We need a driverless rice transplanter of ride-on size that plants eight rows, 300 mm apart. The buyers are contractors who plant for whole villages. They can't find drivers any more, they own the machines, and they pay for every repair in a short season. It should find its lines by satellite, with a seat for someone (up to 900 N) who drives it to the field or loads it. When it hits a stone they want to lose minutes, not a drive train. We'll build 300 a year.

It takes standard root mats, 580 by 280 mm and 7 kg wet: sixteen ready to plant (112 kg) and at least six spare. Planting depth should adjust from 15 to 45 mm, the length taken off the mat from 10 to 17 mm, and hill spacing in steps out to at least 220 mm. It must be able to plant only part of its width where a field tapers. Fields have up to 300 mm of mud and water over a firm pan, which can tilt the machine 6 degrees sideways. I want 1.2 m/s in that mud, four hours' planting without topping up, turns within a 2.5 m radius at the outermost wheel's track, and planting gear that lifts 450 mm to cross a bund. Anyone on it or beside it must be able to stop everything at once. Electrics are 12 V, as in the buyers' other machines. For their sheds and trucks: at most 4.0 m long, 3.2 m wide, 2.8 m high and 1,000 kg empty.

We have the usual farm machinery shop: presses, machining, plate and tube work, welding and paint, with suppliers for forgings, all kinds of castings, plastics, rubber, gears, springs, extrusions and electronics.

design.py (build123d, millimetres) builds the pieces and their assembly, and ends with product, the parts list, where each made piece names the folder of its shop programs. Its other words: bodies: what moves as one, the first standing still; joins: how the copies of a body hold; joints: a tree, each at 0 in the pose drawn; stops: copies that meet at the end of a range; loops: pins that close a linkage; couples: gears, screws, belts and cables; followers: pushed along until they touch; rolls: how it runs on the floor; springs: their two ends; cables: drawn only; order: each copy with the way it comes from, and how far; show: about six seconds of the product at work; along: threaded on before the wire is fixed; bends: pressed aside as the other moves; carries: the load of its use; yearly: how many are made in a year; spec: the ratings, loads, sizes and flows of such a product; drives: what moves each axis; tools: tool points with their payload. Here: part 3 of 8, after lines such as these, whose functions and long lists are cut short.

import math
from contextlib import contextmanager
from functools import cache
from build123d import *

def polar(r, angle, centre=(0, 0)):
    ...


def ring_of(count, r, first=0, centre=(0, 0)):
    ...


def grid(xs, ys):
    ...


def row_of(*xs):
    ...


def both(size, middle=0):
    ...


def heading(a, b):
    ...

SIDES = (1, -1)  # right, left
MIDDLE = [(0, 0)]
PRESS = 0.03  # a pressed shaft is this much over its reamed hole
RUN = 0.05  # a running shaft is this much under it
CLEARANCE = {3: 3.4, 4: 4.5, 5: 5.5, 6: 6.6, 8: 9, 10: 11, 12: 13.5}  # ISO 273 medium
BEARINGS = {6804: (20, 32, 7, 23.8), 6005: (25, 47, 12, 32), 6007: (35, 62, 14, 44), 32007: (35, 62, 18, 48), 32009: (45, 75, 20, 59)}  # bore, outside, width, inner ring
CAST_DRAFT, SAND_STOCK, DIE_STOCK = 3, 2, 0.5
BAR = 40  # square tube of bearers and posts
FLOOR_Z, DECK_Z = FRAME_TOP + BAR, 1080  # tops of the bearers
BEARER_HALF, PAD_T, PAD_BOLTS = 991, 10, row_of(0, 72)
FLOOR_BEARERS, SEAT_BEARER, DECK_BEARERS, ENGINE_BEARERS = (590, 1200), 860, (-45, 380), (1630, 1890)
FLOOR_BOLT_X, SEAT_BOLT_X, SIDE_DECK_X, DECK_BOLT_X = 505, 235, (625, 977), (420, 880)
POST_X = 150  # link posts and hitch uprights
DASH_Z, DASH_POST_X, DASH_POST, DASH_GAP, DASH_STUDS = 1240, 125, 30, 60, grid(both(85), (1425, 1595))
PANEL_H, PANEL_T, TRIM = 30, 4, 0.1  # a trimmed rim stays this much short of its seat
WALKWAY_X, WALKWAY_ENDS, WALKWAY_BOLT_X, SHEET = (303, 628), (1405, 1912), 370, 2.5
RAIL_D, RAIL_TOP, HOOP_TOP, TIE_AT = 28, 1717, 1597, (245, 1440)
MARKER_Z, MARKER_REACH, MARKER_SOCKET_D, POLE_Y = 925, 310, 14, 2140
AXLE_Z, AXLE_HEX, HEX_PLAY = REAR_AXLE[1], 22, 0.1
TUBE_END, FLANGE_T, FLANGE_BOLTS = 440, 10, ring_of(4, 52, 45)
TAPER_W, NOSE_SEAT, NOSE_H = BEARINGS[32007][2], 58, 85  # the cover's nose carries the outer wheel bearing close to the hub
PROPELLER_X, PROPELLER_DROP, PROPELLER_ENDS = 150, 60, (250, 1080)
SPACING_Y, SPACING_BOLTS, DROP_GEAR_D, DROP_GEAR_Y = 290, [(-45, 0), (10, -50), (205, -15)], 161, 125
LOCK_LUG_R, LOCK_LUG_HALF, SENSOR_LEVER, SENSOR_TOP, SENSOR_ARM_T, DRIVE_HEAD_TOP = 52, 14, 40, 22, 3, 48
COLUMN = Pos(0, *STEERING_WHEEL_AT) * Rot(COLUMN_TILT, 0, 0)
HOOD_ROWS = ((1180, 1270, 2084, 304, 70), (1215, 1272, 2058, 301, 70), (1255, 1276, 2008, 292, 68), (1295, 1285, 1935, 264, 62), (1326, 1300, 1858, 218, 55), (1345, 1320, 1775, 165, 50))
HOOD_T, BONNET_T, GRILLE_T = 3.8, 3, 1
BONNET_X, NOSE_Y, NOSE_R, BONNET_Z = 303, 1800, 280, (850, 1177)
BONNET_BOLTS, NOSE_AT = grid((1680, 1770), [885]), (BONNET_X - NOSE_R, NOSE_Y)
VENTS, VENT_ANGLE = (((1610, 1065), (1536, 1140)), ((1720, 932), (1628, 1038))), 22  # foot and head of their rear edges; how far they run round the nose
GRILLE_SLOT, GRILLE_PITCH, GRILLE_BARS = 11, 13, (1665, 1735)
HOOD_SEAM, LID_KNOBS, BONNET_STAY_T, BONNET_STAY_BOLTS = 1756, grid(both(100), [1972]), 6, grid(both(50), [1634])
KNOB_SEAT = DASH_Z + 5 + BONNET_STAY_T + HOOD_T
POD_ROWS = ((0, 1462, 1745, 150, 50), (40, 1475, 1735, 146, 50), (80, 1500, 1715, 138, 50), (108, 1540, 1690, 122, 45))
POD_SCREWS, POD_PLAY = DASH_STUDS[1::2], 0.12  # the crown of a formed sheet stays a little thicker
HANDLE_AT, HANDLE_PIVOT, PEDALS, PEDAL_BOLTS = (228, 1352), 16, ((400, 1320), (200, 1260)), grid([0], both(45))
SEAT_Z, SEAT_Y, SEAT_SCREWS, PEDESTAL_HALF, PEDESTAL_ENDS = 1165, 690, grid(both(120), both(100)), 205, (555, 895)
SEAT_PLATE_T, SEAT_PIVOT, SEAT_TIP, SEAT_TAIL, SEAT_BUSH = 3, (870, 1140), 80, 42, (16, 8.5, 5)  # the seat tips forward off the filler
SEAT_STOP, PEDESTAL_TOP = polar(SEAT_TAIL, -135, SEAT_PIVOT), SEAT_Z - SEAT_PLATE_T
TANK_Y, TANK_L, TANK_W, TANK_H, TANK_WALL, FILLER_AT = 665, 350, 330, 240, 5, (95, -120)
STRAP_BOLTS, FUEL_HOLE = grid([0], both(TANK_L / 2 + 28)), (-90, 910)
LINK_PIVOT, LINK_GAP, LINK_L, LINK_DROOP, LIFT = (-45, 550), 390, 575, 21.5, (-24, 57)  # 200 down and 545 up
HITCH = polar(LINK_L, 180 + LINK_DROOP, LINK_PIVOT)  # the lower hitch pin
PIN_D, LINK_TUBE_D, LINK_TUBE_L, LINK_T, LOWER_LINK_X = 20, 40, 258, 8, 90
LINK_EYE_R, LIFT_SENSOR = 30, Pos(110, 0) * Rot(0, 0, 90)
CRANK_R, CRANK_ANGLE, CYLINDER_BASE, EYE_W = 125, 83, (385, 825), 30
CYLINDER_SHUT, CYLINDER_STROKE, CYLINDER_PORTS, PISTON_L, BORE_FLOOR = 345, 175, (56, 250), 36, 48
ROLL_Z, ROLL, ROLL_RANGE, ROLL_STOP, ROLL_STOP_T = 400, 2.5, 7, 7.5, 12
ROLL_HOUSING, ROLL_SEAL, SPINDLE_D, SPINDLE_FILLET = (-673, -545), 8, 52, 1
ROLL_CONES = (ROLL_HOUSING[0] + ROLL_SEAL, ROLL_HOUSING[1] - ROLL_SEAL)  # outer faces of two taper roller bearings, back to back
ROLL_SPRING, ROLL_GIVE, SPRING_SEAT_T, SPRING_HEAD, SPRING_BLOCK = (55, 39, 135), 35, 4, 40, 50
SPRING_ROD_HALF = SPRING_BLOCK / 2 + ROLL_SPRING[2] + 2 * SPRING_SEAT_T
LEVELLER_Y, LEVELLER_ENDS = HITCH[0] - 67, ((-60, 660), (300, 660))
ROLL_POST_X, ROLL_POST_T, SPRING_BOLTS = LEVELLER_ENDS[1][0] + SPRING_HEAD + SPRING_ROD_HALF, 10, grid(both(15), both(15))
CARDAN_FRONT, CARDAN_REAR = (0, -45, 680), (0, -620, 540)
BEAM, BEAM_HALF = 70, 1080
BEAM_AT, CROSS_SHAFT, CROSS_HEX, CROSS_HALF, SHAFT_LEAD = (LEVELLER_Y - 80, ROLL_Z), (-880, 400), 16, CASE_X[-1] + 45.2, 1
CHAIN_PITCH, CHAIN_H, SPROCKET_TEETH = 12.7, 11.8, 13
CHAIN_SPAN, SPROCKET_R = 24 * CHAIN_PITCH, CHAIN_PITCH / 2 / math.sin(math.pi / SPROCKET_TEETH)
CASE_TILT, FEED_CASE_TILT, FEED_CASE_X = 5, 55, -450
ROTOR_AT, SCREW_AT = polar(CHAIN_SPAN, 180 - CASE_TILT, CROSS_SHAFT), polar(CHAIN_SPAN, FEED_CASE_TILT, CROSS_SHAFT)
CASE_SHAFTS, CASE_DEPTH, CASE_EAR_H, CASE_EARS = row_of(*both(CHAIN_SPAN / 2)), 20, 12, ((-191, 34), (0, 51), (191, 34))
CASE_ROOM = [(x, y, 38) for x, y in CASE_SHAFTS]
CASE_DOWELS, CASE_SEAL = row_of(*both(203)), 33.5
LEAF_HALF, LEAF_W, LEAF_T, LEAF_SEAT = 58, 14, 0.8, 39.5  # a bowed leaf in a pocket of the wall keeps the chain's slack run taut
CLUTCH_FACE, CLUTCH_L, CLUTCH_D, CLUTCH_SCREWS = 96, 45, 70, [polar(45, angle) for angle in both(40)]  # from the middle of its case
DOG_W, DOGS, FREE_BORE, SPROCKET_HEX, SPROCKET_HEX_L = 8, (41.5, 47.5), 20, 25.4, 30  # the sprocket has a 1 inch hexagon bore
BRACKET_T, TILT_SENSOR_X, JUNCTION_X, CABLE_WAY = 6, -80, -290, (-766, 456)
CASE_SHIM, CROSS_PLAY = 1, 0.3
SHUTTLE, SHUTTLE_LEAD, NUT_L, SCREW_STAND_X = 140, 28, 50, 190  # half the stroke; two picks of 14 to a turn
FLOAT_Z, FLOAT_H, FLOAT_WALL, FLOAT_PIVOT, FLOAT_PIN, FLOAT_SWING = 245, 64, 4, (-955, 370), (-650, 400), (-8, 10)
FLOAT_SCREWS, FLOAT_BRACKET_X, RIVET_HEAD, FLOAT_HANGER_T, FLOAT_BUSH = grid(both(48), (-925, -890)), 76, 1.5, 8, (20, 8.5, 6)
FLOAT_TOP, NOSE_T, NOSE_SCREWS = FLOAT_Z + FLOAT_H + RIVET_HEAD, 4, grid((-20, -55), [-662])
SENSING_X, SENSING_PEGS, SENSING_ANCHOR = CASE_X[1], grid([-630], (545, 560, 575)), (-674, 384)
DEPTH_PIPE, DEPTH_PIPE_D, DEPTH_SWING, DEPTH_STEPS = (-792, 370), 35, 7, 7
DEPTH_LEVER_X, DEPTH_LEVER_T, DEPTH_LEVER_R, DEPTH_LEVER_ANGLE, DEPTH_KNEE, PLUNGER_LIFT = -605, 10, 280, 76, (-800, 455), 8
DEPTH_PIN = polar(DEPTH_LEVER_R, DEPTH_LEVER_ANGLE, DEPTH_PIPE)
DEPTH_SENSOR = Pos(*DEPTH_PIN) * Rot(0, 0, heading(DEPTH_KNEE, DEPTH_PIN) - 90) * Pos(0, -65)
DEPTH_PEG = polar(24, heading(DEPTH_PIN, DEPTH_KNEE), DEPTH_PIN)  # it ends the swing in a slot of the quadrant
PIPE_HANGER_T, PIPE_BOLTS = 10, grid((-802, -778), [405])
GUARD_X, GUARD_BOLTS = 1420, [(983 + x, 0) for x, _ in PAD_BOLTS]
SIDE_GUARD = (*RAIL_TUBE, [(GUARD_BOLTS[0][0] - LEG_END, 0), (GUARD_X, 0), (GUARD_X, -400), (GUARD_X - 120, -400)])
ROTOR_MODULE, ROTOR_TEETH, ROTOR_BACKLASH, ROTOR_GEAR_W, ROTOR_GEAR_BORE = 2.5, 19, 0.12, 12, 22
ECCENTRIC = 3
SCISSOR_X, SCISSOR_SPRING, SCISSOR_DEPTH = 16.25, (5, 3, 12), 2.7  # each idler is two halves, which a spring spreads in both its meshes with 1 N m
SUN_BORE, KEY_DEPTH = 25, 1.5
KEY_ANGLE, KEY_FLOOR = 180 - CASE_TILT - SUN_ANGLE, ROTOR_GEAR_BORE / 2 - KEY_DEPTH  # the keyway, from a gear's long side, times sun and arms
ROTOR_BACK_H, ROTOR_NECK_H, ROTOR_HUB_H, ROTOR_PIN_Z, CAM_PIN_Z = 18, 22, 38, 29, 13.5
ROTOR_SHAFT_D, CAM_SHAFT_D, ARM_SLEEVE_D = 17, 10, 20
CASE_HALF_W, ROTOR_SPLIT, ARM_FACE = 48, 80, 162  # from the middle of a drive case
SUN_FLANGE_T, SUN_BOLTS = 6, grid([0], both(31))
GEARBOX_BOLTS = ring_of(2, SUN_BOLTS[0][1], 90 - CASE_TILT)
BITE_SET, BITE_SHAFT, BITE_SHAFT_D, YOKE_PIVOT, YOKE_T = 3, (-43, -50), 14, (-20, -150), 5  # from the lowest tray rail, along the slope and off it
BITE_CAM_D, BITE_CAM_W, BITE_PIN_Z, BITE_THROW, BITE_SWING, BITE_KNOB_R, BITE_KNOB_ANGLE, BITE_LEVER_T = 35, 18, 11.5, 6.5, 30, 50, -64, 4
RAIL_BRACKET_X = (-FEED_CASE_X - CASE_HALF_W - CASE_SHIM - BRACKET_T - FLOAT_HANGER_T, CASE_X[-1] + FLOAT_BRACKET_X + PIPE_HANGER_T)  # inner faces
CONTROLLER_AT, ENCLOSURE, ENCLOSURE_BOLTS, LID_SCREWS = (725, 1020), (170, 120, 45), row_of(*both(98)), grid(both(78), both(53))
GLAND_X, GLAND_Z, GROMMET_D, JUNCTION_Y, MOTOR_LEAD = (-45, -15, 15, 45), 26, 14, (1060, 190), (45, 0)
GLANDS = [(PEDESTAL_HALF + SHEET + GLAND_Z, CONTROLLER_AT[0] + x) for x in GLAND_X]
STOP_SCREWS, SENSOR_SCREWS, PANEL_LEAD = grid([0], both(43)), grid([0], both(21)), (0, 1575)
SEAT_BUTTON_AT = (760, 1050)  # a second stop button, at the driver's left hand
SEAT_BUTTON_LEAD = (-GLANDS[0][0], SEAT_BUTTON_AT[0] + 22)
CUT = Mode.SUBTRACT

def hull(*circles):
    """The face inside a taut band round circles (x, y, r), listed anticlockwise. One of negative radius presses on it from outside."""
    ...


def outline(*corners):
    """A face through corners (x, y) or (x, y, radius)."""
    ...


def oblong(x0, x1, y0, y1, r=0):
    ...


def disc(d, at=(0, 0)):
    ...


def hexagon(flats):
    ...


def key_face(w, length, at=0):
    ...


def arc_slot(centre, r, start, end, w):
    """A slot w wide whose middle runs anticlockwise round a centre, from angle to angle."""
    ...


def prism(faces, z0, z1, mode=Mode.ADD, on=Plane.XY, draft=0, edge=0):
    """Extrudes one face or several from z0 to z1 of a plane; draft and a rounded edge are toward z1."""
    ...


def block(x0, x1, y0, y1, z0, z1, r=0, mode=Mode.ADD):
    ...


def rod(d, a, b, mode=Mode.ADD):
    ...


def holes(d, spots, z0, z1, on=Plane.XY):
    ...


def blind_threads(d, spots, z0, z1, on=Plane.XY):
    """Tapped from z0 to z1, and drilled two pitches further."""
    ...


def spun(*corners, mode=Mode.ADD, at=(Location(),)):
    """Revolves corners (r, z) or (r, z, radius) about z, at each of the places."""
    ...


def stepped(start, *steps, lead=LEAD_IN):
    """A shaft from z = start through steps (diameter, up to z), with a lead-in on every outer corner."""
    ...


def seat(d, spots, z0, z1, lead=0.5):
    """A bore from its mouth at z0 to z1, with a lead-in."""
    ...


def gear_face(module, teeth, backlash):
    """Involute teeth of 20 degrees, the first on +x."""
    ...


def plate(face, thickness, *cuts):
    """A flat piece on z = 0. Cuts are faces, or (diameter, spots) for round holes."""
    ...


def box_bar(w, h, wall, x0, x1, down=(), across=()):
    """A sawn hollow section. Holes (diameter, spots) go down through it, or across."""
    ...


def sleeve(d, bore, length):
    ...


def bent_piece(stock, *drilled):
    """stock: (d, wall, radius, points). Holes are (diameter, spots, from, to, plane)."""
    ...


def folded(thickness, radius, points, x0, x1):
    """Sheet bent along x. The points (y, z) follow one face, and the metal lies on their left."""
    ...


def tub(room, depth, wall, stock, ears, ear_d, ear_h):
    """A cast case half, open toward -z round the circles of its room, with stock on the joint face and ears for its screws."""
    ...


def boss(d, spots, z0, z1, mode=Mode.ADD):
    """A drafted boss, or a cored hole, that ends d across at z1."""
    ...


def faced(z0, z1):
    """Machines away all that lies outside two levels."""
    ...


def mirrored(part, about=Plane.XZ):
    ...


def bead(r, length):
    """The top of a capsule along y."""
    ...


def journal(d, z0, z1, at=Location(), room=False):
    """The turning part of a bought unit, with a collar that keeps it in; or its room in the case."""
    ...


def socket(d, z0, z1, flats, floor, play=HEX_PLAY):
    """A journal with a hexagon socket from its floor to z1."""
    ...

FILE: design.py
# ---------------------------------------------------------------- bonnet and driver's station
def dome(rows, inset, foot, nose=0.92):
    """A loft through level sections with a round nose, less inset square to its skin."""
    sections = []
    for k, (z, rear, front, half, corner) in enumerate(rows):
        below, above = rows[max(k - 1, 0)], rows[min(k + 1, len(rows) - 1)]
        leans = [abs(above[i] - below[i]) / (above[0] - below[0]) for i in (1, 2, 3)]
        drop = inset if k == len(rows) - 1 else inset * leans[2] / math.hypot(1, leans[2]) if k else -foot
        at_rear, at_front, at_side = (inset * math.hypot(1, lean) - drop * lean for lean in leans)
        x, y0, y1 = half - at_side, rear + at_rear, front - at_front
        shape = outline((-x, y0, corner - at_side), (x, y0, corner - at_side), (x, y1, nose * half - at_side), (-x, y1, nose * half - at_side))
        sections.append(Pos(0, 0, z - drop) * shape)
    with BuildPart() as form:
        loft(sections)
    return form.part


def hood_form(inset, foot=-6):
    """Hood and lid are trimmed from one form, with two wells in its nose for the lid's knobs."""
    low, r = KNOB_SEAT - inset, 20 + inset * math.tan(math.radians(30))
    with BuildPart() as form:
        add(dome(HOOD_ROWS, inset, foot))
        spun((0, low), (r, low, 2 + inset), polar(60, 60, (r, low)), (0, polar(60, 60, (r, low))[1]), mode=CUT, at=[Pos(*at) for at in LID_KNOBS])
        fillet([edge for well in form.faces().filter_by(GeomType.CONE) for edge in well.edges().filter_by(GeomType.BSPLINE)], 5 - inset)
    return form.part


def pod_form(inset, foot=-6):
    return dome(POD_ROWS, inset, foot, 0.6)


def hood_shell(foot, y0, y1):
    add(hood_form(0))
    add(hood_form(HOOD_T, -7), mode=CUT)
    block(*both(2 * BONNET_X), y0, y1, foot, HOOD_ROWS[-1][0] + 1, mode=Mode.INTERSECT)


def make_bonnet_lid():
    """Stands on the bonnet's sides, over oil filler, dipstick and radiator cap. Two hand knobs hold it."""
    with BuildPart() as lid:
        hood_shell(BONNET_Z[1] + TRIM, HOOD_SEAM + 1, POLE_Y)
        holes(CLEARANCE[6], LID_KNOBS, DASH_Z, KNOB_SEAT)
    return lid.part


def make_bonnet_stay():
    """A fork from the dash plate to the lid's knobs, which goes on after the engine."""
    with BuildPart() as stay:
        prism([hull(*((*at, 18) for at in BONNET_STAY_BOLTS)), *(hull((*root, 16), (*tip, 11)) for root, tip in zip(BONNET_STAY_BOLTS, LID_KNOBS))], 0, BONNET_STAY_T)
        holes(CLEARANCE[8], BONNET_STAY_BOLTS, 0, BONNET_STAY_T)
        holes(6, LID_KNOBS, 0, BONNET_STAY_T)
    return stay.part


def make_lid_knob():  # DIN 6336, 32 across, M6 x 10
    with BuildPart() as knob:
        spun((0, -10), (3, -10), (3, 0), (7, 0), (7, 10), (16, 12), (16, 20, 3), (0, 20))
        holes(9, ring_of(7, 18), 0, 20)
    return knob.part


def make_hood():
    with BuildPart() as hood:
        hood_shell(HOOD_ROWS[0][0], 0, HOOD_SEAM - 1)
        holes(CLEARANCE[6], DASH_STUDS, HOOD_ROWS[-2][0], HOOD_ROWS[-1][0])
        holes(12, [PANEL_LEAD], HOOD_ROWS[-2][0], HOOD_ROWS[-1][0])
        holes(44, MIDDLE, -260, -120, Plane(COLUMN))
        holes(12, [MOTOR_LEAD], -260, -120, Plane(COLUMN))
        for s in SIDES:
            holes(44, MIDDLE, 10, 100, Plane(handle_place(s)))
    return hood.part


def make_instrument_pod():
    with BuildPart() as pod:
        add(pod_form(0))
        fillet(pod.faces().sort_by(Axis.Z)[-1].edges(), BONNET_T + 1.5)
        add(pod_form(BONNET_T, -7), mode=CUT)
        split(bisect_by=Plane.XY.offset(TRIM))
        holes(CLEARANCE[6], POD_SCREWS, 90, 120)
        holes(12, [PANEL_LEAD], 90, 120)
    return pod.part


def make_instrument_panel():
    with BuildPart() as panel:
        prism(oblong(-116, 116, 1548, 1682, 50), 0, 34, draft=12, edge=14)
        holes(CLEARANCE[6], POD_SCREWS, 0, 34)
        holes(13, POD_SCREWS, 6, 34)
    return panel.part


def bonnet_skin(inset, thickness, rear, sweep_angle):
    """The right flank: flat from y = rear, then rolled round the nose."""
    centre, r = NOSE_AT, NOSE_R - inset
    block(BONNET_X - inset - thickness, BONNET_X - inset, rear, NOSE_Y, *BONNET_Z)
    revolve(Plane.XZ.offset(-NOSE_Y) * oblong(centre[0] + r - thickness, centre[0] + r, *BONNET_Z), Axis((*centre, 0), (0, 0, 1)), sweep_angle)
    holes(CLEARANCE[6], BONNET_BOLTS, 0, BONNET_X, Plane.YZ)


def nose_opening(z0, z1, start=0, end=VENT_ANGLE):
    """Cuts on round the nose, from angle to angle."""
    axis = Axis((*NOSE_AT, 0), (0, 0, 1))
    revolve((Plane.XZ.offset(-NOSE_Y) * oblong(BONNET_X - 10, BONNET_X + 10, z0, z1)).rotate(axis, start), axis, end - start, mode=CUT)


def make_right_bonnet_side():
    with BuildPart() as panel:
        bonnet_skin(0, BONNET_T, 1425, 90)
        block(1, NOSE_AT[0], NOSE_Y + NOSE_R - BONNET_T, NOSE_Y + NOSE_R, *BONNET_Z)
        prism(outline((1425, BONNET_Z[1]), (1425, BONNET_Z[0]), (1630, BONNET_Z[0]), (1630, 909)), 0, BONNET_X, CUT, Plane.YZ)  # the slanted pillar
        for (y0, z0), (y1, z1) in VENTS:
            prism(outline((y0, z0, 8), (NOSE_Y, z0), (NOSE_Y, z1), (y1, z1, 6)), 0, BONNET_X, CUT, Plane.YZ)
            nose_opening(z0, z1)
    return panel.part


def make_left_bonnet_side():
    return mirrored(make_right_bonnet_side(), Plane.YZ)


def make_right_grille():
    """Slots too narrow for a finger leave four fifths of both vents open."""
    with BuildPart() as grille:
        bonnet_skin(BONNET_T, GRILLE_T, WALKWAY_ENDS[0], VENT_ANGLE + 6)
        for (y0, z0), (y1, z1) in VENTS:
            for z in range(z0, z1 - GRILLE_SLOT // 2, GRILLE_PITCH):
                rear = y0 + (y1 - y0) * (z + GRILLE_SLOT - z0) / (z1 - z0)
                bars = [rear, *(y for y in GRILLE_BARS if y > rear + 15), NOSE_Y]
                prism([oblong(a + 2, b - 2, z, z + GRILLE_SLOT, 2) for a, b in zip(bars, bars[1:])], 0, BONNET_X, CUT, Plane.YZ)
                for start in (0, VENT_ANGLE / 2):
                    nose_opening(z, z + GRILLE_SLOT, start + 0.6, start + VENT_ANGLE / 2)
    return grille.part


def make_left_grille():
    return mirrored(make_right_grille(), Plane.YZ)


def make_seat_spacer():
    return sleeve(32, 10, PANEL_H - PANEL_T + 1)


def make_seat_pedestal():
    """x runs along the machine."""
    foot, base = SEAT_BOLT_X + 25, FLOOR_Z + PANEL_H + 1
    height = PEDESTAL_TOP - base - SHEET
    with BuildPart() as pedestal:
        folded(SHEET, 3, [(-foot, 0), (-PEDESTAL_HALF, 0), (-PEDESTAL_HALF, height), (PEDESTAL_HALF, height), (PEDESTAL_HALF, 0), (foot, 0)], *PEDESTAL_ENDS)
        holes(CLEARANCE[8], grid((FLOOR_BEARERS[0], SEAT_BEARER), both(SEAT_BOLT_X)), 0, SHEET)
        holes(GROMMET_D, [(y, -x) for x, y in (*GLANDS, SEAT_BUTTON_LEAD)], 0, SHEET)
        holes(22, [(SEAT_Y + y, x) for x, y in SEAT_SCREWS], height, height + SHEET)  # for the heads of the seat's bolts
        prism(oblong(*both(62, TANK_Y + FILLER_AT[1]), *both(55, -FILLER_AT[0]), 15), height, height + SHEET, CUT)  # room for a hand round the fuel cap
        holes(CLEARANCE[8], [(y, z - base) for y, z in (SEAT_PIVOT, SEAT_STOP)], -foot, foot, Plane.XZ)
        holes(CLEARANCE[6], [(CONTROLLER_AT[0] + x, CONTROLLER_AT[1] - base) for x, _ in ENCLOSURE_BOLTS], 0, foot, Plane.XZ)
        holes(CLEARANCE[5], [(SEAT_BUTTON_AT[0], SEAT_BUTTON_AT[1] + z - base) for _, z in STOP_SCREWS], -foot, 0, Plane.XZ)
    return pedestal.part


def make_seat_plate():
    """Lies on the pedestal. Its cheeks turn on two bushes, and their tails meet two more once the seat has tipped past its balance."""
    half, r = PEDESTAL_HALF + SHEET + 0.7, SEAT_BUSH[0] / 2
    tail = polar(SEAT_TAIL, heading(SEAT_PIVOT, SEAT_STOP) + SEAT_TIP + math.degrees(math.asin((r + 10) / SEAT_TAIL)), SEAT_PIVOT)
    side = (oblong(*both(145, SEAT_Y), SEAT_Z - 34, SEAT_Z + 10, 5) + hull((*SEAT_PIVOT, 17), (SEAT_Y + 130, SEAT_Z - 21, 13))
            + hull((*SEAT_PIVOT, 10), (*tail, 10)))
    with BuildPart() as piece:
        folded(SEAT_PLATE_T, 3, [(-half, SEAT_Z - 90), (-half, PEDESTAL_TOP), (half, PEDESTAL_TOP), (half, SEAT_Z - 90)], SEAT_Y - 150, SEAT_PIVOT[0] + 60)
        prism(side, *both(-2 * half), Mode.INTERSECT, Plane.XZ)
        holes(2 * r + 0.4, [SEAT_PIVOT], *both(2 * half), Plane.XZ)
        holes(CLEARANCE[8], [(SEAT_Y + y, x) for x, y in SEAT_SCREWS], PEDESTAL_TOP, SEAT_Z)
    return piece.part


def make_seat_bush():
    return sleeve(*SEAT_BUSH)

def make_seat():
    with BuildPart() as seat_shell:
        block(-170, 170, -150, 150, 0, 30)
        block(-215, 215, -170, 215, 14, 92, 34)
        back = Plane((0, -125, 30), x_dir=(1, 0, 0), z_dir=(0, -math.cos(math.radians(10)), -math.sin(math.radians(10))))
        prism(outline((-215, 0, 30), (215, 0, 30), (210, 385, 120), (-210, 385, 120)), -25, 45, on=back, edge=26)
        prism(outline((-184, 32, 12), (184, 32, 12), (180, 354, 90), (-180, 354, 90)), 46, 40, CUT, back, edge=4)  # the back's panel lies within a rim
        prism([outline((-150, 60), (-30, 60), (-165, 330))], 170, 208, on=Plane.YZ)
        prism([outline((-150, 60), (-30, 60), (-165, 330))], -208, -170, on=Plane.YZ)
        holes(8, SEAT_SCREWS, 0, 18)
    return seat_shell.part


def tank_form(inset):
    with BuildPart() as form:
        block(*both(TANK_W / 2 - inset), *both(TANK_L / 2 - inset), inset, TANK_H - inset, 24 - inset)
        top, neck = TANK_H - inset, 25 - inset
        spun((0, top - 9), (31, top - 9), (31, top), (neck, top, 3 + inset), (neck, top + 22, 7 - inset), (0, top + 22), at=[Pos(*FILLER_AT)])
        for x in both(28.8):
            add(Pos(x, -120, TANK_H - 11) * bead(14 - inset, 240))  # the strap lies between these
    return form.part


def make_fuel_tank():  # 25 litres
    with BuildPart() as tank:
        add(tank_form(0))
        add(tank_form(TANK_WALL), mode=CUT)
        holes(34, [FILLER_AT], TANK_H, TANK_H + 22)
        holes(10, [(FUEL_HOLE[0], 40)], -TANK_L, 0, Plane.XZ)
    return tank.part


def make_fuel_cap():
    with BuildPart() as cap:
        spun((25, -18), (30, -18), (30, 8, 4), (0, 8), (0, 0), (25, 0))
    return cap.part


def make_tank_outlet():
    with BuildPart() as outlet:
        spun((2.5, -10), (4, -10), (5, -8), (5, 0), (9, 0), (9, 3), (3.5, 3), (3.5, 22), (2.5, 22))
    return outlet.part


def make_tank_strap():
    half = TANK_L / 2 + 0.5
    with BuildPart() as strap:
        folded(1.5, 3, [(-half - 45, 0), (-half, 0), (-half, TANK_H), (half, TANK_H), (half, 0), (half + 45, 0)], -20, 20)
        holes(CLEARANCE[6], STRAP_BOLTS, 0, 2)
    return strap.part


def make_handle_base():
    with BuildPart() as base:
        prism(oblong(-18, 18, -36, 36, 8), 0, 4)
        prism(oblong(-15, 15, 1, HANDLE_PIVOT + 12, 8), -16, 16, on=Plane.YZ)
        block(-6.2, 6.2, -20, 20, 4, 40, mode=CUT)
        holes(8.1, [(0, HANDLE_PIVOT)], -16, 16, Plane.YZ)
        holes(CLEARANCE[5], grid([0], both(28)), 0, 4)
    return base.part


def make_handle():
    with BuildPart() as lever:
        rod(8, (-16, 0, 0), (16, 0, 0))
        prism(disc(20), -6, 6, on=Plane.YZ)
        spun((0, 0), (5, 0), (5, 95), (15, 100, 5), (19, 160, 12), (0, 160))
    return lever.part


def make_pedal_base():
    with BuildPart() as base:
        prism(oblong(-30, 30, -58, 58, 8), 0, 5)
        prism(oblong(-32, -4, 1, 32, 8), -26, 26, on=Plane.YZ)
        block(-14.2, 14.2, -40, 0, 5, 40, mode=CUT)
        holes(10.1, [(-18, 18)], -26, 26, Plane.YZ)
        holes(CLEARANCE[6], PEDAL_BOLTS, 0, 5)
    return base.part


def make_pedal():
    with BuildPart() as pedal:
        rod(10, (-26, 0, 0), (26, 0, 0))
        prism(hull((0, 0, 11), (34, 14, 6)), -14, 14, on=Plane.YZ)
        block(-38, 38, 24, 185, 12, 26, 6)
        prism(hull((120, 14, 8), (112, -26, 5)), -6, 6, on=Plane.YZ)  # stop leg
    return pedal.part


# ---------------------------------------------------------------- lift linkage, hitch and power shaft
def make_link_tube():
    with BuildPart() as tube:
        Cylinder(LINK_TUBE_D / 2, LINK_TUBE_L)
        Hole(12)
        for s in SIDES:
            holes(25, MIDDLE, s * LINK_TUBE_L / 2, s * (LINK_TUBE_L / 2 - 26))
    return tube.part


def make_link_bush():
    return sleeve(25, PIN_D + 0.1, 25)


def make_lower_link():
    return plate(hull((0, 0, LINK_EYE_R), (LINK_L, 0, LINK_EYE_R)), LINK_T, (LINK_TUBE_D + 0.4, row_of(0, LINK_L)), (5, [point(LIFT_SENSOR, *at)[:2] for at in SENSOR_SCREWS]))


def make_top_link():
    crank = polar(CRANK_R, CRANK_ANGLE)
    with BuildPart() as link:
        prism([hull((0, 0, LINK_EYE_R), (LINK_L, 0, LINK_EYE_R), (70, 35, 32)), hull((0, 0, LINK_EYE_R), (70, 35, 32), (*crank, 24))], 0, 10)
        holes(LINK_TUBE_D + 0.4, row_of(0, LINK_L), 0, 10)
        holes(PIN_D + 0.3, [crank], 0, 10)
    return link.part


def make_link_brace():
    """Spreads the top link into a Y."""
    return plate(outline((0, 0), (75, 0), (75, 12), (10, 300), (0, 300)), 5)


def cross_pin(length):
    with BuildPart() as pin:
        prism(disc(PIN_D), *both(-length / 2))
        for s in SIDES:
            blind_threads(8, MIDDLE, s * length / 2, s * (length / 2 - 18))
    return pin.part


def make_link_pin():
    return cross_pin(2 * POST_X + BAR)


def make_cylinder_pin():
    return cross_pin(EYE_W + 20)


def make_cylinder_barrel():
    with BuildPart() as barrel:
        rod(42, (0, 0, 0.3 - EYE_W / 2), (0, 0, EYE_W / 2 - 0.3))
        block(0, 45, -18, 18, *both(EYE_W / 2 - 0.3))
        rod(60, (38, 0, 0), (284, 0, 0))
        for x in CYLINDER_PORTS:
            rod(22, (x, 0, 0), (x, 0, -42))  # ports
        rod(50.2, (BORE_FLOOR, 0, 0), (BORE_FLOOR + PISTON_L + CYLINDER_STROKE, 0, 0), CUT)
        rod(30.1, (BORE_FLOOR, 0, 0), (CYLINDER_SHUT, 0, 0), CUT)
        holes(PIN_D + 0.1, MIDDLE, *both(EYE_W))
    return barrel.part


def make_cylinder_rod():
    with BuildPart() as ram:
        rod(42, (0, 0, 0.3 - EYE_W / 2), (0, 0, EYE_W / 2 - 0.3))
        rod(26, (-12, 0, 0), (-62, 0, 0))
        rod(30, (-60, 0, 0), (-270, 0, 0))
        rod(50, (BORE_FLOOR + PISTON_L - CYLINDER_SHUT, 0, 0), (BORE_FLOOR - CYLINDER_SHUT, 0, 0))
        holes(PIN_D + 0.1, MIDDLE, *both(EYE_W))
    return ram.part


def make_hitch_upright():
    return box_bar(BAR, BAR, 3, -25, LINK_GAP + 25, down=[(PIN_D + 0.25, row_of(0, LINK_GAP))])


def make_hitch_plate():
    half = [(POST_X + BAR / 2, 55, 5), (POST_X + BAR / 2, -22, 5), (62, -22, 8), (40, -50, 8)]
    return plate(outline(*half, *((-x, y, r) for x, y, r in half[::-1])), 12, disc(75.4))


def make_hitch_bridge():
    return plate(oblong(*both(POST_X + BAR / 2), -22, 22, 5), 12)


def make_roll_stop():
    """Reaches back from a hitch upright over the beam, which meets it at the end of its roll."""
    root, tip, tilt = HITCH[0] - BAR / 2, BEAM_AT[0] + 5, math.radians(ROLL_STOP)
    under = ROLL_Z + BEAM / 2 / math.cos(tilt) + (POST_X + ROLL_STOP_T / 2) * math.tan(tilt)
    return plate(outline((root, under), (root, under + 75), (tip, under + 22, 8), (tip, under, 3)), ROLL_STOP_T)


def make_roll_housing():
    length = ROLL_HOUSING[1] - ROLL_HOUSING[0]
    with BuildPart() as housing:
        stepped(0, (90, 45), (75, length))
        Hole(27)
        holes(67, MIDDLE, 0, ROLL_SEAL + BEARINGS[32009][2] + 3)
        seat(75, MIDDLE, 0, ROLL_SEAL + BEARINGS[32009][2])  # bearing 32009 and seal 52 x 75
        seat(62, MIDDLE, length, length - ROLL_SEAL - TAPER_W)  # bearing 32007 and seal 45 x 62
    return housing.part


def make_roll_spacer():
    """The spindle's bolt clamps the front cone to its shoulder through this, and the seal runs on it."""
    with BuildPart() as spacer:
        stepped(0, (45, ROLL_SEAL), lead=0.5)
        Hole(17.55)
    return spacer.part


def spindle_shoulder():
    return ROLL_CONES[0] - BEAM_AT[0] - BEAM / 2


def make_roll_spindle():
    near, r = spindle_shoulder(), (45 - PRESS) / 2
    far = near + ROLL_CONES[1] - ROLL_CONES[0]
    end = far + ROLL_SEAL - 1
    with BuildPart() as spindle:
        stepped(-BEAM, (SPINDLE_D, near), (2 * r, near + 24), (43, far - TAPER_W), (35 - PRESS, end))
        fillet([edge for edge in spindle.edges().filter_by(GeomType.CIRCLE) if abs(edge.radius - r) + abs(edge.arc_center.Z - near) < 0.01], SPINDLE_FILLET)
        blind_threads(12, MIDDLE, end, end - 24)
    return spindle.part


def make_spring_head():
    """About the leveller's eye, which it holds in line with the spring rod."""
    with BuildPart() as head:
        prism(outline((-14, -8), (12, -8), (15, -11), (28, -11, 2), (28, 15, 3), (SPRING_HEAD, 15), (SPRING_HEAD, -28), (-14, -28, 5)), -10, 10)
        holes(10, MIDDLE, 8, 28, Plane.XZ)
        holes(CLEARANCE[8], MIDDLE, 28, SPRING_HEAD, Plane.YZ)
    return head.part


def make_spring_rod():
    with BuildPart() as bar:
        prism(disc(PIN_D), *both(-SPRING_ROD_HALF))
        for s, d in zip(SIDES, (12, 8)):
            blind_threads(d, MIDDLE, s * SPRING_ROD_HALF, s * (SPRING_ROD_HALF - 24))
    return bar.part


def make_spring_block():
    foot = BEAM_AT[0] + BEAM / 2 + ROLL_POST_T - LEVELLER_Y
    with BuildPart() as guide:
        add(plate(oblong(foot, 25, -25, 25), SPRING_BLOCK, disc(25)))
        blind_threads(8, [(y, z + SPRING_BLOCK / 2) for y, z in SPRING_BOLTS], foot, foot + 18, Plane.YZ)
    return guide.part


def make_spring_seat():
    """Centres a roll spring. Two meet before the spring is solid."""
    with BuildPart() as piece:
        stepped(0, (ROLL_SPRING[0], SPRING_SEAT_T), (ROLL_SPRING[1] - 1, SPRING_SEAT_T + (ROLL_SPRING[2] - ROLL_GIVE) / 2))
        Hole(PIN_D / 2 + 0.25)
    return piece.part


def make_roll_spring():
    return sleeve(*ROLL_SPRING)


def make_leveller_boss():
    return sleeve(20, 10, 27)


def make_leveller():
    with BuildPart() as case:
        prism(disc(26), -7.8, 7.8)
        block(0, 24, -10, 10, -7.8, 7.8)
        block(20, 70, -22, 72, -22, 22, 8)
        rod(34, (60, 0, 0), (270, 0, 0))
        rod(56, (60, 48, 0), (180, 48, 0))
        rod(20.1, (80, 0, 0), (270, 0, 0), CUT)
        rod(26.2, (80, 0, 0), (200, 0, 0), CUT)
        holes(12, MIDDLE, -8, 8)
    return case.part


def make_leveller_rod():
    with BuildPart() as ram:
        prism(disc(26), -7.8, 7.8)
        rod(14, (-8, 0, 0), (-22, 0, 0))
        rod(20, (-20, 0, 0), (-215, 0, 0))
        rod(26, (-210, 0, 0), (-230, 0, 0))
        holes(12, MIDDLE, -8, 8)
    return ram.part


def make_spacing_gearbox():
    """x to the right, y up, z to the rear of its flange."""
    feed, out, nose = (PROPELLER_X, -PROPELLER_DROP), (0, CARDAN_FRONT[2] - AXLE_Z), SPACING_Y - CARDAN_FRONT[1] - 82
    with BuildPart() as case:
        prism(hull((*out, 40), (*SPACING_BOLTS[0], 16), (*SPACING_BOLTS[1], 16), (*feed, 50), (*SPACING_BOLTS[2], 16)), -FLANGE_T, 0)
        prism(hull((*feed, 54), (*out, 46)), 0, -110, edge=12)
        prism(disc(48, out), 0, nose)
        holes(CLEARANCE[10], SPACING_BOLTS, -FLANGE_T, 0)
        journal(36, -110, -1, Pos(*feed), room=True)
        holes(28, [feed], -2, 0)
        journal(26, -60, nose, Pos(*out), room=True)
        journal(20, 19.5, math.dist(feed, out) - 14.5, spacing_layshaft_place(), room=True)
        rod(12, (*feed, -35), (*out, -35), CUT)
    return case.part


def spacing_layshaft_place():
    feed = (PROPELLER_X, -PROPELLER_DROP)
    return Pos(*feed, -35) * Rot(0, 0, heading(feed, (0, CARDAN_FRONT[2] - AXLE_Z))) * Rot(0, 90, 0)


def make_spacing_layshaft():
    with BuildPart() as shaft:
        journal(20, 19.5, math.hypot(PROPELLER_X, CARDAN_FRONT[2] - AXLE_Z + PROPELLER_DROP) - 14.5)
    return shaft.part


def make_spacing_input():
    return socket(36, -110, -1, AXLE_HEX, -110)


def make_spacing_output():
    nose = SPACING_Y - CARDAN_FRONT[1] - 82
    with BuildPart() as shaft:
        journal(26, -60, nose)
        prism(hexagon(AXLE_HEX), nose, nose + 36)
    return shaft.part


def fork():
    """Of a universal joint, with its pin along x and its hub toward +z."""
    prism(hull((0, 0, 11), (0, 36, 10)), -32, 32, on=Plane.YZ)
    block(-24, 24, -12, 12, -12, 34, mode=CUT)
    holes(12.1, MIDDLE, -32, 32, Plane.YZ)


def make_cardan_yoke():
    with BuildPart() as yoke:
        fork()
        prism(disc(38), 38, 80)
        prism(hexagon(AXLE_HEX + HEX_PLAY), 46, 80, CUT)
        rod(8, (0, 0, 64), (0, 20, 64), CUT)
    return yoke.part


def make_cardan_cross():
    with BuildPart() as cross:
        for x, y in ((1, 0), (0, 1)):
            rod(12, (-32 * x, -32 * y, 0), (32 * x, 32 * y, 0))
        block(-23.9, 23.9, -8, 8, -8, 8)
        block(-8, 8, -23.9, 23.9, -8, 8)
    return cross.part


def make_cardan_tube():
    with BuildPart() as tube:
        fork()
        prism(disc(34), 38, 420)
        prism(hexagon(AXLE_HEX + 0.2), 120, 420, CUT)
    return tube.part


def make_cardan_slider():
    with BuildPart() as slider:
        fork()
        prism(disc(34), 38, 80)
        prism(hexagon(AXLE_HEX), 80, 425)
    return slider.part


# ---------------------------------------------------------------- planter frame and drive
def make_planter_beam():
    return box_bar(BEAM, BEAM, 4, *both(-BEAM_HALF), down=[(CLEARANCE[8], [(s * x, 0) for s in SIDES for x, _ in GUARD_BOLTS]),
                                                          (5, [(x, y) for x in (TILT_SENSOR_X, JUNCTION_X) for _, y in SENSOR_SCREWS])],
                   across=[(SPINDLE_D + 0.25, MIDDLE)])


def make_beam_spacer():
    return sleeve(16, 10, BEAM - 8)


def make_case_bracket():
    face = BEAM_AT[0] - BEAM / 2 - CROSS_SHAFT[0]
    bolts = [at for tilt in (-CASE_TILT, FEED_CASE_TILT) for at in ring_of(2, SUN_BOLTS[0][1], 90 + tilt)]
    shape = outline((face, -9), (face, BEAM / 2), (face + 16, BEAM / 2), (face + 16, 44, 4), (-44, 44, 40), (-44, -44, 40), (22, -44, 20), (62, -9, 15))  # it arches over the depth pipe
    return plate(shape, BRACKET_T, disc(30), (CLEARANCE[8], bolts))


def make_case_shim():
    return plate(disc(78), CASE_SHIM, disc(32), (CLEARANCE[8], SUN_BOLTS))  # a pack of 0 to 2, as the gap asks


def make_roll_post():
    level = LEVELLER_ENDS[1][1] - ROLL_Z
    return plate(outline((-55, -20), (55, -20), (30, level + 28, 6), (-30, level + 28, 6)), ROLL_POST_T, (CLEARANCE[8], [(x, level + z) for x, z in SPRING_BOLTS]))


def make_screw_stand():
    y, top = BEAM_AT[0], BEAM_AT[1] + BEAM / 2
    return plate(outline((y - 29, top), (y + 29, top), (SCREW_AT[0] + 22, SCREW_AT[1] + 24, 20), (SCREW_AT[0] - 22, SCREW_AT[1] + 24, 20)), 10, disc(20, SCREW_AT),
                 (CLEARANCE[8], [(y, top + BAR / 2 + x) for x, _ in PAD_BOLTS]))


def make_screw_bush():
    return sleeve(20, 16.05, 10)


def make_rail_bracket():
    """Welded behind the beam. It straddles the depth pipe, and carries a yoke of the notched rail and the bite shaft."""
    rear, (y, z), r = BEAM_AT[0] - BEAM / 2, DEPTH_PIPE, DEPTH_PIPE_D / 2 + 0.25
    neck = [(*beside_rail(u, h), corner) for u, h, corner in ((4, -100, 30), (-16, -38, 12), (-56, -38, 11), (-56, -62, 11), (-31, -84, 15), (-31, -128, 15), (-40, -160, 15))]
    shape = outline((rear, z - 6), (rear, BEAM_AT[1] + 29), *neck, (y - r - 12, z + 22, 10), (y - r - 12, z - 6, 3)) - hull((y, z, r), (y, z - 30, r))
    return plate(shape, FLOAT_HANGER_T, (BITE_SHAFT_D + 0.25, [beside_rail(*BITE_SHAFT)]), (CLEARANCE[8], PIPE_BOLTS),
                 (8, [beside_rail(*YOKE_PIVOT)]), (6, [beside_rail(*polar(BITE_KNOB_R, BITE_KNOB_ANGLE, BITE_SHAFT))]))


def make_float_hanger():
    """Keeps an end of the depth pipe up in its saddle."""
    return plate(hull((*DEPTH_PIPE, 24), *((*at, 11) for at in PIPE_BOLTS[::-1])), PIPE_HANGER_T, disc(DEPTH_PIPE_D + 0.5, DEPTH_PIPE), (8, PIPE_BOLTS))


def make_depth_pipe():
    return sleeve(DEPTH_PIPE_D, DEPTH_PIPE_D - 6, 2 * (RAIL_BRACKET_X[1] + FLOAT_HANGER_T))


def make_float_arm():
    """Coped to the depth pipe. It dips under the cross shaft."""
    (y0, z0), (y1, z1), dip = DEPTH_PIPE, FLOAT_PIVOT, CROSS_SHAFT[0]
    shape = outline((y0 - 6, z0 + 20), (y0 - 30, z0 + 20, 20), (dip, z0 + 1, 40), (y1 + 28, z1 + 12, 20), (y1 - 30, z1 + 12, 10), (y1 - 30, z1 - 12, 10), (dip, z0 - 28, 60), (y0 - 6, z0 - 20))
    return plate(shape - disc(DEPTH_PIPE_D, DEPTH_PIPE), FLOAT_HANGER_T, (8, [FLOAT_PIVOT]), (5, [(y1 + y, z1) for _, y in SENSOR_SCREWS]))


def make_depth_lever():
    knee, pin = (*DEPTH_KNEE, 18), (*DEPTH_PIN, 14)
    with BuildPart() as lever:
        prism([hull((*DEPTH_PIPE, 24), knee), hull(knee, pin), hull(pin, (*polar(75, 62, DEPTH_PIN), 10))], 0, DEPTH_LEVER_T)
        holes(DEPTH_PIPE_D + 0.4, [DEPTH_PIPE], 0, DEPTH_LEVER_T)
        holes(12, [DEPTH_PIN], 0, DEPTH_LEVER_T)
        holes(6, [DEPTH_PEG], 0, DEPTH_LEVER_T)
        holes(5, [point(DEPTH_SENSOR, *at)[:2] for at in SENSOR_SCREWS], 0, DEPTH_LEVER_T)
    return lever.part


def make_depth_quadrant():
    top, steps = BEAM_AT[1] + BEAM / 2, [DEPTH_LEVER_ANGLE + DEPTH_SWING * (2 * k / (DEPTH_STEPS - 1) - 1) for k in range(DEPTH_STEPS)]
    head = [(*polar(DEPTH_LEVER_R + 20, angle, DEPTH_PIPE), 8) for angle in both(-DEPTH_SWING - 3.5, DEPTH_LEVER_ANGLE)]
    slot = arc_slot(DEPTH_PIPE, math.dist(DEPTH_PIPE, DEPTH_PEG), *both(0.1 - DEPTH_SWING, heading(DEPTH_PIPE, DEPTH_PEG)), 7)
    return plate(outline((BEAM_AT[0] - 29, top), (BEAM_AT[0] + 29, top), *head), 6, slot, (8.3, [polar(DEPTH_LEVER_R, angle, DEPTH_PIPE) for angle in steps]))


def make_plunger_body():
    with BuildPart() as body:
        prism(disc(12), -DEPTH_LEVER_T, 0)
        prism(hexagon(14), 0, 22)
        Hole(4.05)
        holes(10.2, MIDDLE, 3, 7 + PLUNGER_LIFT)
    return body.part


def make_plunger_pin():
    with BuildPart() as pin:
        stepped(-DEPTH_LEVER_T - 7, (8, 3), (10, 7), (8, 23), (25, 40))
    return pin.part


def make_nose_lug():
    face, (y, z) = BEAM_AT[0] + BEAM / 2, FLOAT_PIN
    return plate(outline((face, z - 26), (y + 14, z - 26, 10), (y + 14, z + 14, 10), (face, z + 26)), FLOAT_HANGER_T, (8, [FLOAT_PIN]), (6, [SENSING_ANCHOR]))


def make_float_bush():
    return sleeve(*FLOAT_BUSH)


def drive_case_casting():
    with BuildPart() as casting:
        boss(78, CASE_SHAFTS, CASE_DEPTH / 2, CASE_HALF_W + SAND_STOCK)
        tub(CASE_ROOM, CASE_DEPTH, 5, SAND_STOCK, [(x, s * y) for s in SIDES for x, y in CASE_EARS] + CASE_DOWELS, 20, CASE_EAR_H)
        boss(40, CASE_SHAFTS, CASE_DEPTH, CASE_DEPTH + 10, CUT)
        boss(34, CASE_SHAFTS, CASE_HALF_W + SAND_STOCK, CASE_DEPTH + 16, CUT)
    return casting.part


def leaf_pocket():
    return oblong(*both(LEAF_HALF + 0.7), *both(LEAF_SEAT), 1.5)


def make_drive_case():
    """Two of these halves make a case: the ears of one side are tapped, those of the other drilled."""
    with BuildPart() as half:
        add(drive_case_casting())
        faced(0, CASE_HALF_W)
        seat(47, CASE_SHAFTS, CASE_DEPTH, CASE_DEPTH + 12)  # bearings 6005
        holes(40, CASE_SHAFTS, CASE_DEPTH, CASE_HALF_W)  # seals 25 x 40
        holes(CLEARANCE[6], CASE_EARS, 0, CASE_EAR_H)
        holes(6, [(x, -y) for x, y in CASE_EARS] + CASE_DOWELS, 0, CASE_EAR_H)
        prism(leaf_pocket(), 0, LEAF_W / 2 + 0.2, CUT)
        blind_threads(8, [(x, y) for x, _ in CASE_SHAFTS for _, y in SUN_BOLTS], CASE_HALF_W, CASE_HALF_W - 13)
    return half.part


def sprocket_seat():
    prism(key_face(8, 22), 12.5 - 2.5, 20, CUT, Plane.XZ)


def make_drive_sleeve():
    with BuildPart() as piece:
        stepped(-45, (25, 45))
        sprocket_seat()
        prism(hexagon(CROSS_HEX + CROSS_PLAY), -45, 45, CUT)
    return piece.part


def make_clutch_sleeve():
    """Runs free round the cross shaft, and is driven by the dogs of its unit clutch."""
    with BuildPart() as piece:
        stepped(-45, (25, DOGS[1]))
        prism(hexagon(SPROCKET_HEX), *both(-SPROCKET_HEX_L / 2))
        Hole(FREE_BORE / 2)
        block(-15, 15, *both(DOG_W / 2), *DOGS, mode=CUT)
    return piece.part


def make_clutch_bracket():
    face = BEAM_AT[0] - BEAM / 2 - CROSS_SHAFT[0]
    return plate(outline((face, -9), (face, 29), (36, 41, 10), (-27, 24, 24), (-27, -24, 24), (42, -43, 10), (64, -9, 10)), BRACKET_T, disc(34.25), (6, CLUTCH_SCREWS))


def make_unit_clutch():
    middle, end = CLUTCH_FACE + CLUTCH_L / 2, CLUTCH_FACE + CLUTCH_L
    with BuildPart() as coil:
        stepped(CLUTCH_FACE - 5, (34, CLUTCH_FACE), (CLUTCH_D, end))
        prism([hull((0, 0, 20), (*at, 8)) for at in CLUTCH_SCREWS], CLUTCH_FACE, CLUTCH_FACE + 5)
        holes(CLEARANCE[6], CLUTCH_SCREWS, CLUTCH_FACE, end)
        holes(25.4, MIDDLE, CLUTCH_FACE - 5, end)
        journal(28, CLUTCH_FACE, middle, room=True)
        journal(28, middle, end, room=True)
    return coil.part


def make_clutch_hub():
    return socket(28, CLUTCH_FACE + CLUTCH_L / 2, CLUTCH_FACE + CLUTCH_L, CROSS_HEX, CLUTCH_FACE, CROSS_PLAY)


def make_clutch_quill():
    with BuildPart() as quill:
        journal(28, CLUTCH_FACE, CLUTCH_FACE + CLUTCH_L / 2)
        stepped(DOGS[0] + 0.3, (25, CLUTCH_FACE + 2))
        prism([oblong(-15, 15, s * (DOG_W - RUN) / 2, s * 15) for s in SIDES], DOGS[0], DOGS[1] + 0.3, CUT)
        holes(FREE_BORE, MIDDLE, 0, CLUTCH_FACE + CLUTCH_L)
    return quill.part


def make_tension_leaf():
    rise = LEAF_SEAT - SPROCKET_R - CHAIN_H / 2
    with BuildPart() as leaf:
        folded(LEAF_T, 20, [(LEAF_HALF, LEAF_T + 0.15), (15, rise), (-15, rise), (-LEAF_HALF, LEAF_T + 0.15)], *both(-LEAF_W / 2))
    return leaf.part


def make_rotor_shaft():
    end = ROTOR_SPLIT + ROTOR_HUB_H
    with BuildPart() as shaft:
        stepped(-end, (ROTOR_SHAFT_D - PRESS, -44.5), (25, 44.5), (ROTOR_SHAFT_D - PRESS, end))
        sprocket_seat()
        holes(6, grid([0], both(ROTOR_SPLIT + ROTOR_PIN_Z)), -10, 10, Plane.XZ)
    return shaft.part


def sprocket_with(*bore):
    flanks = ((-4.2, -9), (-1, -5), (2.6, -2), (2.6, 2), (-1, 5), (-4.2, 9))  # from the pitch circle, and degrees from the tooth's middle
    with BuildPart() as sprocket:
        stepped(-CASE_DEPTH, (31.5, -17), (2 * SPROCKET_R - CHAIN_H, 17), (31.5, CASE_DEPTH), lead=0.3)
        prism(outline(*(polar(SPROCKET_R + r, 360 * k / SPROCKET_TEETH + a) for k in range(SPROCKET_TEETH) for r, a in flanks)), -3.6, 3.6)
        prism(list(bore), *both(-CASE_DEPTH), CUT)
    return sprocket.part


def make_sprocket():
    return sprocket_with(disc(25), oblong(-4, 4, -15.2, 0))


def make_clutch_sprocket():
    return sprocket_with(hexagon(SPROCKET_HEX + HEX_PLAY))


def make_chain():
    def loop(over):
        return hull(*((x, y, SPROCKET_R + over) for x, y in CASE_SHAFTS))

    with BuildPart() as chain:
        add(plate(loop(CHAIN_H / 2), 16, loop(-CHAIN_H / 2)))
        prism(loop(3), 4.1, 11.9, CUT)
    return chain.part


def make_case_guard():
    with BuildPart() as guard:
        folded(2, 3, [(7, 0), (-32, 0), (-32, -66)][::-1], -12, 48)
        prism(outline((1, 8), (10, -2), (10, -20, 4), (49, -20), (49, 8)), 0, 2, CUT)
        holes(CLEARANCE[6], MIDDLE, 0, 2)
    return guard.part


def make_planter_gearbox():
    """In the side view, about the cross shaft."""
    rise, nose = CARDAN_REAR[2] - CROSS_SHAFT[1], CARDAN_REAR[1] - 82 - CROSS_SHAFT[0]
    with BuildPart() as case:
        prism(hull((0, 0, 46), (95, rise - 6, 42)), -CASE_HALF_W, CASE_HALF_W)
        rod(52, (100, rise, 0), (nose, rise, 0))
        journal(36, *both(-CASE_HALF_W + 0.5), room=True)
        holes(26, MIDDLE, *both(CASE_HALF_W))
        journal(26, 70, nose, Pos(0, rise) * Rot(0, 90, 0), room=True)
        journal(20, 21.5, 148, Rot(0, 0, FEED_CASE_TILT) * Rot(0, 90, 0), room=True)
        for s in SIDES:
            holes(8, GEARBOX_BOLTS, s * CASE_HALF_W, s * (CASE_HALF_W - 14))
    return case.part


def make_planter_input():
    nose = CARDAN_REAR[1] - 82 - CROSS_SHAFT[0]
    with BuildPart() as shaft:
        journal(26, 70, nose)
        prism(hexagon(AXLE_HEX), nose, nose + 36)
    return shaft.part


def make_planter_layshaft():
    with BuildPart() as shaft:
        journal(20, 21.5, 147.5)
    return shaft.part


def make_planter_output():
    return socket(36, *both(-CASE_HALF_W + 0.5), CROSS_HEX, -CASE_HALF_W, CROSS_PLAY)


def long_shaft(flats, half):
    """Hexagon bar with a lead-in and a thread at both ends."""
    with BuildPart() as shaft:
        prism(hexagon(flats), -half, half)
        chamfer(shaft.edges().filter_by(Plane.XY), SHAFT_LEAD)
        for s in SIDES:
            blind_threads(8, MIDDLE, s * half, s * (half - 18))
    return shaft.part


def make_cross_shaft():
    return long_shaft(CROSS_HEX, CROSS_HALF)


def make_shuttle_screw():
    end = SHUTTLE + NUT_L / 2
    with BuildPart() as screw:
        stepped(FEED_CASE_X + 45.2, (20, -end - 10), (34, -end), (24, end), (34, SCREW_STAND_X - 0.3), (16, SCREW_STAND_X + 12))
        prism(hexagon(CROSS_HEX), FEED_CASE_X - 20, FEED_CASE_X + 46)
    return screw.part


def make_shuttle_nut():
    """Its flat, with two tapped holes, looks along +y at the tray."""
    with BuildPart() as nut:
        prism(outline((-20, -20, 18), (20, -20, 18), (20, 32), (-20, 32)), *both(-NUT_L / 2))
        Hole(12.05)
        holes(8, grid([0], both(14)), -32, -17, Plane.XZ)
    return nut.part


def float_form(inset):
    """A broad nose and a narrow tail, which passes between two rotors."""
    half = [(55 - inset, -1400 + inset, 45 - inset), (55 - inset, -965 + inset, 40 + inset), (270 - inset, -945 + inset, 70 - inset), (250 - inset, -628 - inset, 130 - inset)]
    plan = outline(*half, *((-x, y, r) for x, y, r in half[::-1]))
    with BuildPart() as form:
        prism(plan, FLOAT_H / 2, FLOAT_H - inset, edge=22 - inset)
        prism(plan, FLOAT_H / 2, inset, edge=30 - inset)
    return form.part


def make_float():
    with BuildPart() as piece:
        add(float_form(0))
        add(float_form(FLOAT_WALL), mode=CUT)
        holes(9, FLOAT_SCREWS + NOSE_SCREWS, FLOAT_H / 2, FLOAT_H)
    return piece.part


def make_float_bracket():
    """x runs along the machine."""
    pivot, half, front = (FLOAT_PIVOT[0], FLOAT_PIVOT[1] - FLOAT_TOP), FLOAT_BRACKET_X + 3, FLOAT_SCREWS[1][1] + 14
    high = pivot[1] + 20
    with BuildPart() as bracket:
        folded(3, 3, [(-half, high), (-half, 0), (half, 0), (half, high)], pivot[0] - 20, front)
        prism(outline((pivot[0] + 16, high), (front, 22), (front, high)), -half, half, CUT, Plane.XZ)
        holes(FLOAT_BUSH[0] + 0.6, [pivot], -half, half, Plane.XZ)
        holes(CLEARANCE[6], [(y, x) for x, y in FLOAT_SCREWS], 0, 3)
    return bracket.part


def nose_bracket(pegs=()):
    """x runs along the machine. The slot lets the nose rise and fall at every depth."""
    reach, (rear, front), shoulder = math.dist(FLOAT_PIVOT, FLOAT_PIN), both(-28, FLOAT_PIN[0]), FLOAT_PIN[1] + 64
    ends = [heading(FLOAT_PIVOT, FLOAT_PIN) - swing + s * math.degrees(2.5 / reach) for s, swing in zip(SIDES, FLOAT_SWING[::-1])]
    top = [(front, pegs[-1][1] + 10, 6), (front - 18, pegs[-1][1] + 10, 6)] if pegs else [(front, shoulder, 10)]
    with BuildPart() as bracket:
        folded(NOSE_T, 4, [(-NOSE_T, top[0][1]), (-NOSE_T, FLOAT_TOP), (14 - NOSE_SCREWS[1][0], FLOAT_TOP)], rear, front)
        prism(outline((rear, FLOAT_TOP), (front, FLOAT_TOP), *top, (rear, shoulder, 24)), *both(-100), Mode.INTERSECT, Plane.XZ)
        prism([arc_slot(FLOAT_PIVOT, reach, *ends, FLOAT_BUSH[0] + 5), *(disc(6, at) for at in pegs)], 0, NOSE_T, CUT, Plane.XZ)
        holes(CLEARANCE[6], [(y, -x) for x, y in NOSE_SCREWS], FLOAT_TOP, FLOAT_TOP + NOSE_T)
    return bracket.part


def make_nose_bracket():
    return nose_bracket()


def make_sensing_bracket():
    return nose_bracket(SENSING_PEGS)


def make_sensing_spring():
    return sleeve(16, 12.4, math.dist(SENSING_ANCHOR, SENSING_PEGS[1]) - 6)


def make_sensor_fork():
    """Stands on the sensing float's bracket, and takes the pin on the angle sensor's lever."""
    pin = FLOAT_PIVOT[1] - SENSOR_LEVER - FLOAT_TOP - 3
    return plate(oblong(-10, 10, 0, pin + 7) - hull((0, pin - 2, 2.6), (0, pin + 20, 2.6)), 3)

def make_side_guard():
    return bent_piece(SIDE_GUARD, (CLEARANCE[8], GUARD_BOLTS, *both(RAIL_D)))


# ---------------------------------------------------------------- planting rotor and arm
def rotor_keyway(bore):  # DIN 6885, 3 x 3
    top = bore / 2 - KEY_DEPTH + 3.2
    return [point(Rot(0, 0, KEY_ANGLE), x, y)[:2] for x, y in ((9, -1.5), (top, -1.5), (top, 1.5), (9, 1.5))]


def eccentric_gear(bore):
    with BuildPart() as gear:
        prism(Pos(ECCENTRIC, 0) * gear_face(ROTOR_MODULE, ROTOR_TEETH, ROTOR_BACKLASH), *both(-ROTOR_GEAR_W / 2))
        Hole(bore / 2)
        prism(outline(*rotor_keyway(bore)), *both(-ROTOR_GEAR_W), CUT)
    return gear.part


def make_rotor_gear():
    return eccentric_gear(ROTOR_GEAR_BORE)


def make_sun_gear():
    return eccentric_gear(SUN_BORE)


def scissor_pocket():
    """Longer at one end than the spring, which so bears on one half with each end."""
    return oblong(*both(3.75, SCISSOR_X), -SCISSOR_SPRING[2] / 2, SCISSOR_SPRING[2] / 2 + 1.5, 1.5)


def make_idler_half():
    with BuildPart() as gear:
        prism(Pos(ECCENTRIC, 0) * gear_face(ROTOR_MODULE, ROTOR_TEETH, ROTOR_BACKLASH), 0, ROTOR_GEAR_W / 2)
        Hole(ROTOR_GEAR_BORE / 2)
        prism(scissor_pocket(), 0, SCISSOR_DEPTH, CUT)
    return gear.part


def make_scissor_spring():
    return sleeve(*SCISSOR_SPRING)


def make_sun_flange():
    end = ROTOR_SPLIT + ROTOR_GEAR_W / 2 - CASE_HALF_W
    with BuildPart() as flange:
        stepped(-3, (40 - RUN, 0), (78, SUN_FLANGE_T), (SUN_BORE + PRESS, end))
        Hole(ROTOR_SHAFT_D / 2 + 0.25)
        holes(CLEARANCE[8], SUN_BOLTS, 0, SUN_FLANGE_T)
        prism(key_face(3, 10, ROTOR_SPLIT - CASE_HALF_W), KEY_DEPTH - SUN_BORE / 2, -SUN_BORE, CUT, Plane.YZ)
    return flange.part
